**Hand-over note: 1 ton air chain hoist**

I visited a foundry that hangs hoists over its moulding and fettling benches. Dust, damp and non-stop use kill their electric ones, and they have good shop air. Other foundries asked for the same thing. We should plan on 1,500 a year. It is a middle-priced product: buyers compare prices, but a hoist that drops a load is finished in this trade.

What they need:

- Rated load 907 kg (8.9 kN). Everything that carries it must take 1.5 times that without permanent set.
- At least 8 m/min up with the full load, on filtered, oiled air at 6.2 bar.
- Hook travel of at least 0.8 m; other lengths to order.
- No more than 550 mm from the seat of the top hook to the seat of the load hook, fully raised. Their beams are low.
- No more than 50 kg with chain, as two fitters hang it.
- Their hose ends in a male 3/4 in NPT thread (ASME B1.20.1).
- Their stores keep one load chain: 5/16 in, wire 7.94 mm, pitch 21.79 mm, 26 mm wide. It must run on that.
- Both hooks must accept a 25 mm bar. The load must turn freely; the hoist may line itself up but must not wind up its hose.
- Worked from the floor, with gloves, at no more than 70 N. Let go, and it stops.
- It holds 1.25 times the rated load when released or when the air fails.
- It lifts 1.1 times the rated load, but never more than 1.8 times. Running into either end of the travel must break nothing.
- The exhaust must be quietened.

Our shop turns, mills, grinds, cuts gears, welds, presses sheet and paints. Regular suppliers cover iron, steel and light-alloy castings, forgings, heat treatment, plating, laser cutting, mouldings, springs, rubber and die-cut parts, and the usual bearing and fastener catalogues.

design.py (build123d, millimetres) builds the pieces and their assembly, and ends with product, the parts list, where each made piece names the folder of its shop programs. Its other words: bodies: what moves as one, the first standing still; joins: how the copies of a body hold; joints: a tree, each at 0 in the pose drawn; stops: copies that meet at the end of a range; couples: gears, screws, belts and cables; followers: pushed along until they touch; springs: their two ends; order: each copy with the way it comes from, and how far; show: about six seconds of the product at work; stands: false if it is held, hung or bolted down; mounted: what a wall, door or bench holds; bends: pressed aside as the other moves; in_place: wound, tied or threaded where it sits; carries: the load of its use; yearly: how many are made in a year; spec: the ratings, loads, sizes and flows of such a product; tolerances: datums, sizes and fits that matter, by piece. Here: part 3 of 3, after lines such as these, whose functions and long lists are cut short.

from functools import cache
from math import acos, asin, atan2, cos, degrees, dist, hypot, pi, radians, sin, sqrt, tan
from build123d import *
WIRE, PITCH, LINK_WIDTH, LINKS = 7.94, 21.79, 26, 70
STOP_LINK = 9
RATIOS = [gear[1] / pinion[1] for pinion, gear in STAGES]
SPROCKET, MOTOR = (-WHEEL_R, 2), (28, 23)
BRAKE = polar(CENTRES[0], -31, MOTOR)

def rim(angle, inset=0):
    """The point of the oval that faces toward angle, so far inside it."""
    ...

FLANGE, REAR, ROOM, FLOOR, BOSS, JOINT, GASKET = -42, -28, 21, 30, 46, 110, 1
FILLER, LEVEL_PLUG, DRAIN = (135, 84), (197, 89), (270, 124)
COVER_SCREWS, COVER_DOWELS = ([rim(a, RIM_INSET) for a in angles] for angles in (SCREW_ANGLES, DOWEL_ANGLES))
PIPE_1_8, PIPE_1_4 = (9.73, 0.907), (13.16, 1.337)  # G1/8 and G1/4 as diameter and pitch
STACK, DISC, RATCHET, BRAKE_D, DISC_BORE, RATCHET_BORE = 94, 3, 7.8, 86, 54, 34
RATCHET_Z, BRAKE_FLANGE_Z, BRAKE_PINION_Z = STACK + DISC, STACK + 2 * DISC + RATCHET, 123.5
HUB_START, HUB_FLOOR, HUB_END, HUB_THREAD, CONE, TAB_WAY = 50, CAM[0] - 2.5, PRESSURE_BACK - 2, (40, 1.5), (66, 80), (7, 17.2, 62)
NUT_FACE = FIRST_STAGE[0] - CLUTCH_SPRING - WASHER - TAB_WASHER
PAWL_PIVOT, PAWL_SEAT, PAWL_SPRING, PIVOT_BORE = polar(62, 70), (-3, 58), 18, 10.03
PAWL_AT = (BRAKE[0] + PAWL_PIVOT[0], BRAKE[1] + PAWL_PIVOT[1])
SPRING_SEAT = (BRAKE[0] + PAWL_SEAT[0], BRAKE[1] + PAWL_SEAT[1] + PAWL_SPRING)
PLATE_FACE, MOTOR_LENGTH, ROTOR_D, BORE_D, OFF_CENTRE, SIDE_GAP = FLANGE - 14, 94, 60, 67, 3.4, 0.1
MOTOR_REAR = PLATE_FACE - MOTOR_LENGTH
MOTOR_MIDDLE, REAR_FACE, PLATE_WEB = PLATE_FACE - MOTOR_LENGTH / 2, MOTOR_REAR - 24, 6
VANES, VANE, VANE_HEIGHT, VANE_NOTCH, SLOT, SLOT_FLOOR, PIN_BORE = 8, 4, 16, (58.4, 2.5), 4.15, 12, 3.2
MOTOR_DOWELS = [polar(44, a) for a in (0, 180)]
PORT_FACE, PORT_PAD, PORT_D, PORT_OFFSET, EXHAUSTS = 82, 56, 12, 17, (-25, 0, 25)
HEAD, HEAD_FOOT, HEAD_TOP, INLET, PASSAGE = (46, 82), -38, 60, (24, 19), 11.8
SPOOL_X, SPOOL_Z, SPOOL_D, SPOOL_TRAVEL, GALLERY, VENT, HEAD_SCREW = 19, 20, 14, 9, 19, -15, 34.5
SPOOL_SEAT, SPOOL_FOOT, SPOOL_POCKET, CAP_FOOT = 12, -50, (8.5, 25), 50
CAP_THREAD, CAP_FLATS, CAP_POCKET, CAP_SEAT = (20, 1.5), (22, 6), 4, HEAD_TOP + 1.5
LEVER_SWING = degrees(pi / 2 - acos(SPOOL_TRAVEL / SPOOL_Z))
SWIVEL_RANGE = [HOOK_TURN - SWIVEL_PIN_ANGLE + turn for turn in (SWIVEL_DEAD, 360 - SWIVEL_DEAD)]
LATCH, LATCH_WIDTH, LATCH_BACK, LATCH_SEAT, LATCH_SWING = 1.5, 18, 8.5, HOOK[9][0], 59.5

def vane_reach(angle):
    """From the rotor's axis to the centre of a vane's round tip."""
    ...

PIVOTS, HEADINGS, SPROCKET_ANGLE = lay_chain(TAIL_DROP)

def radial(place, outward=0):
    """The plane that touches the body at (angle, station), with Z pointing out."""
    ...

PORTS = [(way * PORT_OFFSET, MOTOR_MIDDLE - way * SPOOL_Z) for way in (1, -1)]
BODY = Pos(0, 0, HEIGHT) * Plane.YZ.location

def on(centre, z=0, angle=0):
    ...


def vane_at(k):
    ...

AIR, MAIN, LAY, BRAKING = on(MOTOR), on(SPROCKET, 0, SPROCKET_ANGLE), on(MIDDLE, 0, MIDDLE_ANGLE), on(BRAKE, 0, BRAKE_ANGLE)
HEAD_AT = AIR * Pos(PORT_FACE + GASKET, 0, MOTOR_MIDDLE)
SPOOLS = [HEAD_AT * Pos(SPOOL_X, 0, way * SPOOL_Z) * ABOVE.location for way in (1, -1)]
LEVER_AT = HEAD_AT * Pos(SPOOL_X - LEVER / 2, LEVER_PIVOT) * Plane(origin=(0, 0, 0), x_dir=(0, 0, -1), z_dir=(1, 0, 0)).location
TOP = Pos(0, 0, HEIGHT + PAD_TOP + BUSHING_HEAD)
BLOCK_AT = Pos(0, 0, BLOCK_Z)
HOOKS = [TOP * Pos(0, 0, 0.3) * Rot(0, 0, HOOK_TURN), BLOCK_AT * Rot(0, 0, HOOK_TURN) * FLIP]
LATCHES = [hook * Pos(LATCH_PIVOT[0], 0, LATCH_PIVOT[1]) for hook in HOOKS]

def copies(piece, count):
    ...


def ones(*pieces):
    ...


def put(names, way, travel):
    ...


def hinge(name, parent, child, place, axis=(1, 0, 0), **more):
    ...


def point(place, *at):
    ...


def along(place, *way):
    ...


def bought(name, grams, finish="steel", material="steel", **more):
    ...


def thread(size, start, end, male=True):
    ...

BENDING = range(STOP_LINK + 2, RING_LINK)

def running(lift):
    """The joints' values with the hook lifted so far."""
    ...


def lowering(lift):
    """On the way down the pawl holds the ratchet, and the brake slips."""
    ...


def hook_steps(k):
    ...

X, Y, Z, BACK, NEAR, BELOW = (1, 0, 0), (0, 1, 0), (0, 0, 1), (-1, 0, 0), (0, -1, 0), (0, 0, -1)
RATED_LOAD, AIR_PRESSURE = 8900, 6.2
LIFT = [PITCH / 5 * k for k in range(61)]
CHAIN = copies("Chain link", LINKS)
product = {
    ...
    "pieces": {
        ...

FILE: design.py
        **{piece: bought(f"spring pin ISO 8752 {size}", grams, "blackened steel") for piece, size, grams in (("Nut pin", "4x30", 2), ("Lock pin", "3x36", 1.3), ("Stop pin", "4x30", 2), ("Swivel pin", "5x10", 1))},
        "Disc spring": bought("disc spring DIN 2093 C80 80x41x2.25, 4 kN as fitted", 65, "blackened steel"),
        "Clutch nut": bought("shaft nut KM8 M40x1.5", 85, **thread(HUB_THREAD, NUT_FACE - 9, NUT_FACE, False)),
        "Tab washer": bought("tab washer MB8 40x62x1.25", 12),
        "Shoulder screw": bought("shoulder screw ISO 7379 10x10 M8", 20, "blackened steel", **thread((8, 1.25), -10, -23)),
        "End screw": bought("pan head screw M6x130, cross recess", 30, "zinc steel", **thread((6, 1), -100, -130)),
        "Oil filler": bought("vented filler plug G1/8", 15, "zinc steel", **thread(PIPE_1_8, 0, -8)),
        "Oil plug": bought("socket pipe plug G1/8, coated with sealant", 4, "zinc steel", **thread(PIPE_1_8, 0, -8)),
        "Gallery plug": bought("socket pipe plug G1/4, coated with sealant", 8, "zinc steel", **thread(PIPE_1_4, 0, -10)),
        "Vent silencer": bought("sintered bronze silencer G1/4", 16, "brass", "brass", **thread(PIPE_1_4, 0, -8)),
    },

    "bodies": {
        "upper hook": ones("Hook", "Hook nut", "Nut pin", "Latch spring"),
        "frame": [*ones("Frame", "Gearcase gasket", "Gearcase cover", "End cover", "Oil filler", "Front bearing outer", "Rear bearing outer", "Retainer plate", "Chain guide", "Stop shoe", "Pawl spring", "Oil seal", "Drive plate", "Cylinder", "Rear plate",
                        "Drive bearing outer", "Air seal", "Bearing cap", "Motor cover", "Head gasket", "Supply head", "Gallery plug", "Suspension bushing", "Keeper", "Anchor screw", "Chain stop", "Stop pin", "Swivel pin", "Sprocket seal", "Mouth seal", "Pad seal", "Stop bumper"),
                  *[name for piece, count in {"Cover screw": 8, "Cover dowel": 2, "End screw": 3, "Oil plug": 2, "Retainer screw": 5, "Guide pin": 2, "Shoe pin": 2, "Needle bearing": 4, "Thrust washer": 4, "Shoulder screw": 2, "Rotor bearing outer": 2, "Motor dowel": 4, "Tie bolt": 4,
                                              "Muffler pad": 2, "Cap screw": 3, "Motor screw": 4, "Motor cover screw": 3, "Head screw": 2, "Vent silencer": 2, "Valve spring": 2, "Valve cap": 2, "Cap washer": 2, "Chain link": BENDING[0] - 1}.items() for name in copies(piece, count)]],
        "rotor": [*ones("Rotor", "Drive bearing inner", "Rotor shim", "Rotor clip"), *copies("Rotor bearing inner", 2)],
        **{f"vane {k}": [f"Vane-{k}", f"Vane spring-{k}", f"Push pin-{k}"][: 3 if k <= VANES / 2 else 2] for k in range(1, VANES + 1)},
        "brake": [*ones("Brake shaft", "Brake key", "Brake flange", "Spring retainer", "Pressure plate", "Brake cam", "Cam key", "Cam clip", "Clutch hub", "Hub clip", "Clutch gear", "Disc spring", "Clutch washer", "Tab washer", "Clutch nut"),
                  *copies("Friction disc", 2), *copies("Brake ball", 3), *copies("Brake spring", 3), *copies("Brake pin", 3)],
        "ratchet": ones("Ratchet", "Ratchet bush"),
        "pawl": ones("Pawl"),
        "intermediate": ones("Intermediate shaft", "Intermediate key", "Intermediate gear", "Intermediate clip"),
        "sprocket": ones("Sprocket shaft", "Front bearing inner", "Rear bearing inner", "Sprocket key", "Sprocket gear", "Sprocket clip"),
        "lever": ones("Lever"),
        **{f"spool {k}": [f"Spool-{k}", f"Spool seal-{k}"] for k in (1, 2)},
        **{f"link {k}": [CHAIN[k - 1]] for k in BENDING[:-1]},
        "block": [*CHAIN[BENDING[-1] - 1:], *ones("Actuator ring", "Ring bumper", "Block body", "Connecting pin", "Lock pin", "Thrust bearing lower")],
        "lower hook": ["Hook-2", "Hook nut-2", "Nut pin-2", "Latch spring-2", "Thrust bearing upper-1"],
        **{f"latch {k}": [f"Latch-{k}", f"Latch rivet-{k}"] for k in (1, 2)},
    },
    "joins": [
        *[[name, "Frame-1", "press"] for name in (*copies("Cover dowel", 2), *copies("Guide pin", 2), *copies("Shoe pin", 2), *copies("Needle bearing", 2), "Oil seal-1", "Sprocket seal-1", "Front bearing outer-1", "Rear bearing outer-1")],
        *[[name, "Cylinder-1", "press"] for name in copies("Motor dowel", 4)],
        *[[name, "Clutch hub-1", "press"] for name in copies("Brake pin", 3)],
        ["Pad seal-1", "Cylinder-1", "glue"],
        ["Ring bumper-1", "Actuator ring-1", "glue"],
        ["Stop bumper-1", "Chain stop-1", "glue"],
        *[[name, seat, "press"] for name, seat in (
            ("Needle bearing-3", "Gearcase cover-1"), ("Needle bearing-4", "Gearcase cover-1"), ("Air seal-1", "Drive plate-1"), ("Ratchet bush-1", "Ratchet-1"),
            ("Front bearing inner-1", "Sprocket shaft-1"), ("Rear bearing inner-1", "Sprocket shaft-1"), ("Drive bearing inner-1", "Rotor-1"), ("Rotor bearing inner-1", "Rotor-1"), ("Rotor bearing inner-2", "Rotor-1"),
            ("Nut pin-1", "Hook-1"), ("Nut pin-2", "Hook-2"), ("Lock pin-1", "Block body-1"), ("Stop pin-1", "Chain stop-1"), ("Swivel pin-1", "Suspension bushing-1"))],
        ["Actuator ring-1", "Block body-1", "rests"],
        *[[f"{clip} clip-1", f"{shaft}-1", "snap"] for clip, shaft in (("Sprocket", "Sprocket shaft"), ("Intermediate", "Intermediate shaft"), ("Hub", "Brake shaft"), ("Cam", "Brake shaft"), ("Rotor", "Rotor"))],
        *[[CHAIN[k - 1], CHAIN[k], "linked"] for k in (*range(1, BENDING[0] - 1), *range(BENDING[-1], LINKS))],
    ],
    "joints": [
        hinge("upper swivel", "upper hook", "frame", TOP, Z, range=SWIVEL_RANGE),
        hinge("motor", "frame", "rotor", AIR),
        *[{"name": f"vane {k + 1}", "type": "slide", "on": "rotor", "moves": f"vane {k + 1}", "at": vane_at(k).position, "axis": along(vane_at(k), *X),
           "range": [vane_reach(end) - vane_reach(360 / VANES * k) + play for end, play in ((0, -0.05), (180, 0.05))]} for k in range(VANES)],
        hinge("brake shaft", "frame", "brake", BRAKING),
        hinge("brake slip", "brake", "ratchet", on(BRAKE, RATCHET_Z), holds_by=["Friction disc-1", "Ratchet-1"]),
        hinge("pawl", "frame", "pawl", on(PAWL_AT, RATCHET_Z), range=[-9, 2]),
        hinge("intermediate shaft", "frame", "intermediate", LAY),
        hinge("sprocket", "frame", "sprocket", MAIN),
        hinge("lever", "frame", "lever", LEVER_AT, Y, range=[-LEVER_SWING, LEVER_SWING]),
        *[{"name": f"valve {k + 1}", "type": "slide", "on": "frame", "moves": f"spool {k + 1}", "at": place.position, "axis": Z, "range": [0, SPOOL_TRAVEL]} for k, place in enumerate(SPOOLS)],
        *[hinge(f"chain {k}", f"link {k - 1}" if k > BENDING[0] else "frame", f"link {k}" if k < BENDING[-1] else "block", on(PIVOTS[k - 1]), range=[-90, 90], limp=True, slack=True) for k in BENDING],
        hinge("lower swivel", "block", "lower hook", BLOCK_AT, Z),
        *[hinge(f"latch {k + 1}", parent, f"latch {k + 1}", LATCHES[k], along(LATCHES[k], *Y), range=[0, LATCH_SWING]) for k, parent in enumerate(("upper hook", "lower hook"))],
    ],
    "stops": [
        *[{"joint": "upper swivel", "at": at, "between": ["Swivel pin-1", "Hook-1"]} for at in SWIVEL_RANGE],
        *[{"joint": f"valve {k}", "at": SPOOL_TRAVEL, "between": [f"Spool-{k}", f"Valve cap-{k}"]} for k in (1, 2)],
        *[{"joint": f"latch {k}", "at": at, "between": [f"Latch-{k}", f"Hook-{k}"]} for k in (1, 2) for at in (0, LATCH_SWING)],
    ],
    "couples": [
        {"follows": "brake shaft", "drive": "motor", "ratio": -1 / RATIOS[0], "between": ["Clutch gear-1", "Rotor-1"]},
        {"follows": "intermediate shaft", "drive": "brake shaft", "ratio": -1 / RATIOS[1], "between": ["Intermediate gear-1", "Brake shaft-1"]},
        {"follows": "sprocket", "drive": "intermediate shaft", "ratio": -1 / RATIOS[2], "between": ["Sprocket gear-1", "Intermediate shaft-1"]},
    ],
    "followers": [
        *[{"joint": f"vane {k}", "between": [f"Vane-{k}", "Cylinder-1"], "toward": 1} for k in range(1, VANES + 1)],
        {"joint": "pawl", "between": ["Pawl-1", "Ratchet-1"], "toward": 1},
        *[{"joint": f"valve {k}", "between": [f"Spool-{k}", "Lever-1"], "toward": -1} for k in (1, 2)],
    ],
    "bends": [[f"Vane spring-{k + VANES // 2}", f"Push pin-{k}"] for k in range(1, VANES // 2 + 1)],
    "springs": [
        {"copy": "Pawl spring-1", "from": ["frame", point(BODY, *SPRING_SEAT, RATCHET_Z + RATCHET / 2)], "to": ["pawl", point(on(BRAKE), *PAWL_SEAT, RATCHET_Z + RATCHET / 2)]},
        *[{"copy": f"Valve spring-{k + 1}", "from": ["frame", point(place, 0, 0, CAP_FOOT + CAP_POCKET)], "to": [f"spool {k + 1}", point(place, 0, 0, SPOOL_POCKET[1])]} for k, place in enumerate(SPOOLS)],
        *[{"copy": f"Latch spring-{k + 1}", "from": [parent, point(LATCHES[k], 4.4, 3.4, 6.7)], "to": [f"latch {k + 1}", point(LATCHES[k], -6.9, -3.4, 19.2)]} for k, parent in enumerate(("upper hook", "lower hook"))],
    ],
    "order": [
        {"group": "motor", "steps": [
            {"put": ["Drive plate-1"]}, put("Mouth seal-1", BACK, 10), put(ones("Drive bearing outer", "Drive bearing inner"), X, 30), put("Rotor-1", BACK, 140), put("Air seal-1", X, 120),
            *[put(f"Push pin-{k + 1}", along(vane_at(k), *X), 50) for k in range(VANES // 2)],
            *[put(f"{piece}-{k + 1}", along(vane_at(k), *X), 22) for piece in ("Vane spring", "Vane") for k in range(VANES)],
            put(copies("Motor dowel", 2), BACK, 130), put("Cylinder-1", BACK, 125), put(["Motor dowel-3", "Motor dowel-4"], BACK, 20), put("Rear plate-1", BACK, 30), put("Rotor shim-1", BACK, 22),
            put(ones("Rotor bearing outer", "Rotor bearing inner"), BACK, 20), put("Rotor clip-1", BACK, 10), put(copies("Tie bolt", 4), BACK, 130), put("Bearing cap-1", BACK, 20), put(copies("Cap screw", 3), BACK, 20), put("Pad seal-1", Y, 20)]},
        {"group": "valves", "steps": [
            {"put": ["Supply head-1"]}, put("Gallery plug-1", X, 12), put(copies("Vent silencer", 2), Y, 12), put("Lever-1", Y, 30), put("Shoulder screw-2", Y, 30)]},
        *[{"group": f"spool {k}", "steps": [{"put": [f"Spool-{k}"]}, put(f"Spool seal-{k}", BELOW, 80)]} for k in (1, 2)],
        {"group": "sprocket", "steps": [{"put": ["Sprocket shaft-1"]}, put(ones("Rear bearing outer", "Rear bearing inner"), BACK, 20), put("Sprocket seal-1", X, 75), put(ones("Front bearing outer", "Front bearing inner"), X, 70), put("Sprocket key-1", along(MAIN, *X), 12)]},
        {"group": "intermediate", "steps": [{"put": ["Intermediate shaft-1"]}, put("Intermediate key-1", along(LAY, *X), 10)]},
        {"group": "ratchet", "steps": [{"put": ["Ratchet-1"]}, put("Ratchet bush-1", X, 10)]},
        {"group": "clutch", "steps": [
            {"put": ["Clutch hub-1"]}, put(copies("Brake pin", 3), X, 10), put("Clutch gear-1", BACK, 30), put("Disc spring-1", BACK, 16), put("Clutch washer-1", BACK, 12), put("Tab washer-1", BACK, 12), put("Clutch nut-1", BACK, 10)]},
        {"group": "flange", "steps": [{"put": ["Brake flange-1"]}, put(copies("Brake spring", 3), X, 15)]},
        {"group": "brake", "steps": [
            {"put": ["Brake shaft-1"]}, put("Spring retainer-1", BACK, 95), put("Brake key-1", along(BRAKING, *X), 10), put("@flange", BACK, 95), put("Friction disc-1", BACK, 80), put("@ratchet", BACK, 77), put("Friction disc-2", BACK, 70), put("Pressure plate-1", BACK, 67),
            put("Cam key-1", along(BRAKING, *X), 40), put(copies("Brake ball", 3), BACK, 20), put("Brake cam-1", BACK, 55), put("Cam clip-1", BACK, 42), put("@clutch", BACK, 63), put("Hub clip-1", BACK, 22)]},
        {"group": "cover", "steps": [{"put": ["Gearcase cover-1"]}, put(["Needle bearing-3", "Needle bearing-4"], BACK, 20), put("Oil plug-2", BELOW, 10)]},
        hook_steps(0), hook_steps(1),
        {"group": "bushing", "steps": [{"put": ["Suspension bushing-1"]}, put("Swivel pin-1", Z, 10)]},
        {"group": "ring", "steps": [{"put": ["Actuator ring-1"]}, put("Ring bumper-1", Z, 10)]},
        {"group": "stop", "steps": [{"put": ["Chain stop-1"]}, put("Stop bumper-1", BELOW, 10)]},
        {"group": "suspension", "steps": [{"put": ["@hook 1"]}, put("@bushing", BELOW, 52), put("Hook nut-1", BELOW, 20), put("Nut pin-1", along(HOOKS[0], *Y), 35)]},
        {"group": "block", "steps": [
            {"put": ["Block body-1"]}, put(ones("Thrust bearing lower", "Thrust bearing upper"), Y, 45), put("Hook nut-2", Y, 45), put("@hook 2", BELOW, 48), put("Nut pin-2", along(HOOKS[1], *Y), 35)]},
        {"put": ["Frame-1"]},
        put([*copies("Needle bearing", 2), "Oil seal-1", *copies("Cover dowel", 2)], X, 90),
        put("Chain guide-1", BELOW, 170), put("@sprocket", X, 150), put("Stop shoe-1", BELOW, 90), put([*copies("Guide pin", 2), *copies("Shoe pin", 2)], BACK, 85),
        put("@suspension", Z, 50), put("Keeper-1", Z, 10), put("Retainer screw-5", Z, 16),
        put("@motor", BACK, 125), put(copies("Motor screw", 4), BACK, 140), put(["Rotor bearing outer-2", "Rotor bearing inner-2"], X, 80),
        put("Retainer plate-1", X, 70), put(copies("Retainer screw", 4), X, 80), put(copies("Thrust washer", 2), X, 70), put("Sprocket gear-1", X, 70), put("Sprocket clip-1", X, 35),
        put("Muffler pad-1", BACK, 20), put("Muffler pad-2", BACK, 20), put("Motor cover-1", BACK, 170), put(copies("Motor cover screw", 3), BACK, 60),
        put("Head gasket-1", Y, 10), put("@valves", Y, 30), put(copies("Head screw", 2), Y, 65), put(["@spool 1", "@spool 2"], Z, 115), put(copies("Valve spring", 2), Z, 40), put(copies("Cap washer", 2), Z, 10), put(copies("Valve cap", 2), Z, 15),
        *[{"put": [name], "in_place": "threaded"} for name in CHAIN[STOP_LINK - 1:] + CHAIN[STOP_LINK - 2::-1]],
        put("@stop", X, 42), put("Stop pin-1", NEAR, 36), put("Anchor screw-1", NEAR, 30),
        put("@intermediate", X, 85), put("@brake", X, 85), put("Pawl-1", X, 30), put("Shoulder screw-1", X, 40), {"put": ["Pawl spring-1"], "path": [[0, 0, -6], [30, 0, 0]]},
        put("Intermediate gear-1", X, 45), put("Intermediate clip-1", X, 22), put(["Thrust washer-3", "Thrust washer-4"], X, 20),
        put("Gearcase gasket-1", X, 55), put("@cover", X, 55), put(copies("Cover screw", 8), X, 80), put("End cover-1", X, 10), put(copies("End screw", 3), X, 140),
        put("@ring", BELOW, 50), put("@block", BELOW, 40), put("Connecting pin-1", X, 70), put("Lock pin-1", NEAR, 42),
        # the gearcase is then filled with oil to the level plug; the oil is no piece
        put("Oil plug-1", along(BODY * radial(LEVEL_PLUG).location, *Z), 10), put("Oil filler-1", along(BODY * radial(FILLER).location, *Z), 12),
    ],
    "show": [
        {"move": {"latch 2": LATCH_SWING}, "seconds": 0.4}, {"move": {"latch 2": 0}, "seconds": 0.3},
        {"move": {"lever": -LEVER_SWING}, "seconds": 0.2},
        *[{"move": running(lift), "seconds": 0.04, "steady": True} for lift in LIFT[1:]],
        {"move": {"lever": 0}, "seconds": 0.2}, {"move": {"lower swivel": 360}, "seconds": 0.8}, {"move": {"lever": LEVER_SWING}, "seconds": 0.2},
        *[{"move": lowering(lift), "seconds": 0.03, "steady": True} for lift in LIFT[-2::-1]],
        {"move": {"lever": 0}, "seconds": 0.2},
    ],
    "spec": {
        "grams": 41000,
        "mates": [["Supply head-1", "3/4 NPT"]],
        "loads": [{"on": "Hook-2", "newtons": RATED_LOAD, "way": BELOW}, {"in": "Supply head-1", "bar": AIR_PRESSURE}],
        "flows": [{"of": "air", "bar": AIR_PRESSURE, "in": point(HEAD_AT, HEAD[0] - 3, GALLERY, 0), "out": point(AIR, PORT_FACE - 30, *port), "open": {"lever": way * LEVER_SWING}, "shut": {"lever": 0}, "bore": 7} for port, way in zip(PORTS, (1, -1))],
    },
    "tolerances": {
        "Frame": {"datums": [(*rim(0, 3), JOINT), (*SPROCKET, BOSS - 5)], "features": [
            *[{"at": (*at, JOINT - 5), "size": "H7", "position": 0.03} for at in COVER_DOWELS], *[{"at": (*MOTOR, z), "size": "H7", "position": 0.04} for z in (BOSS - 5, FLANGE + 5)]]},
        "Gearcase cover": {"datums": [(*rim(0, 3), JOINT + GASKET), (*COVER_DOWELS[0], JOINT + 5)], "features": [{"at": (*at, JOINT + 5), "size": "H7", "position": 0.03} for at in COVER_DOWELS]},
        "Cylinder": {"datums": [(40, 20, PLATE_FACE), (*MOTOR_DOWELS[0], PLATE_FACE - 4)], "features": [{"at": (40, 20, face), "place": 0.03} for face in (PLATE_FACE, MOTOR_REAR)]},
        **{piece: {"datums": [(40, 20, face), (0, 0, seat)], "features": [{"at": (40, 20, face), "place": 0.03}, {"at": (18, 0, face + way * PLATE_WEB), "place": 0.03}, *[{"at": (*at, face + way * 4), "size": "H7", "position": 0.03} for at in MOTOR_DOWELS]]}
           for piece, face, seat, way in (("Drive plate", PLATE_FACE, FLANGE, 1), ("Rear plate", MOTOR_REAR, REAR_FACE + 8, -1))},
    },
    "carries": [{"on": ["Hook-2"], "newtons": RATED_LOAD}],
    "stands": False,
    "mounted": ["Hook-1"],
}
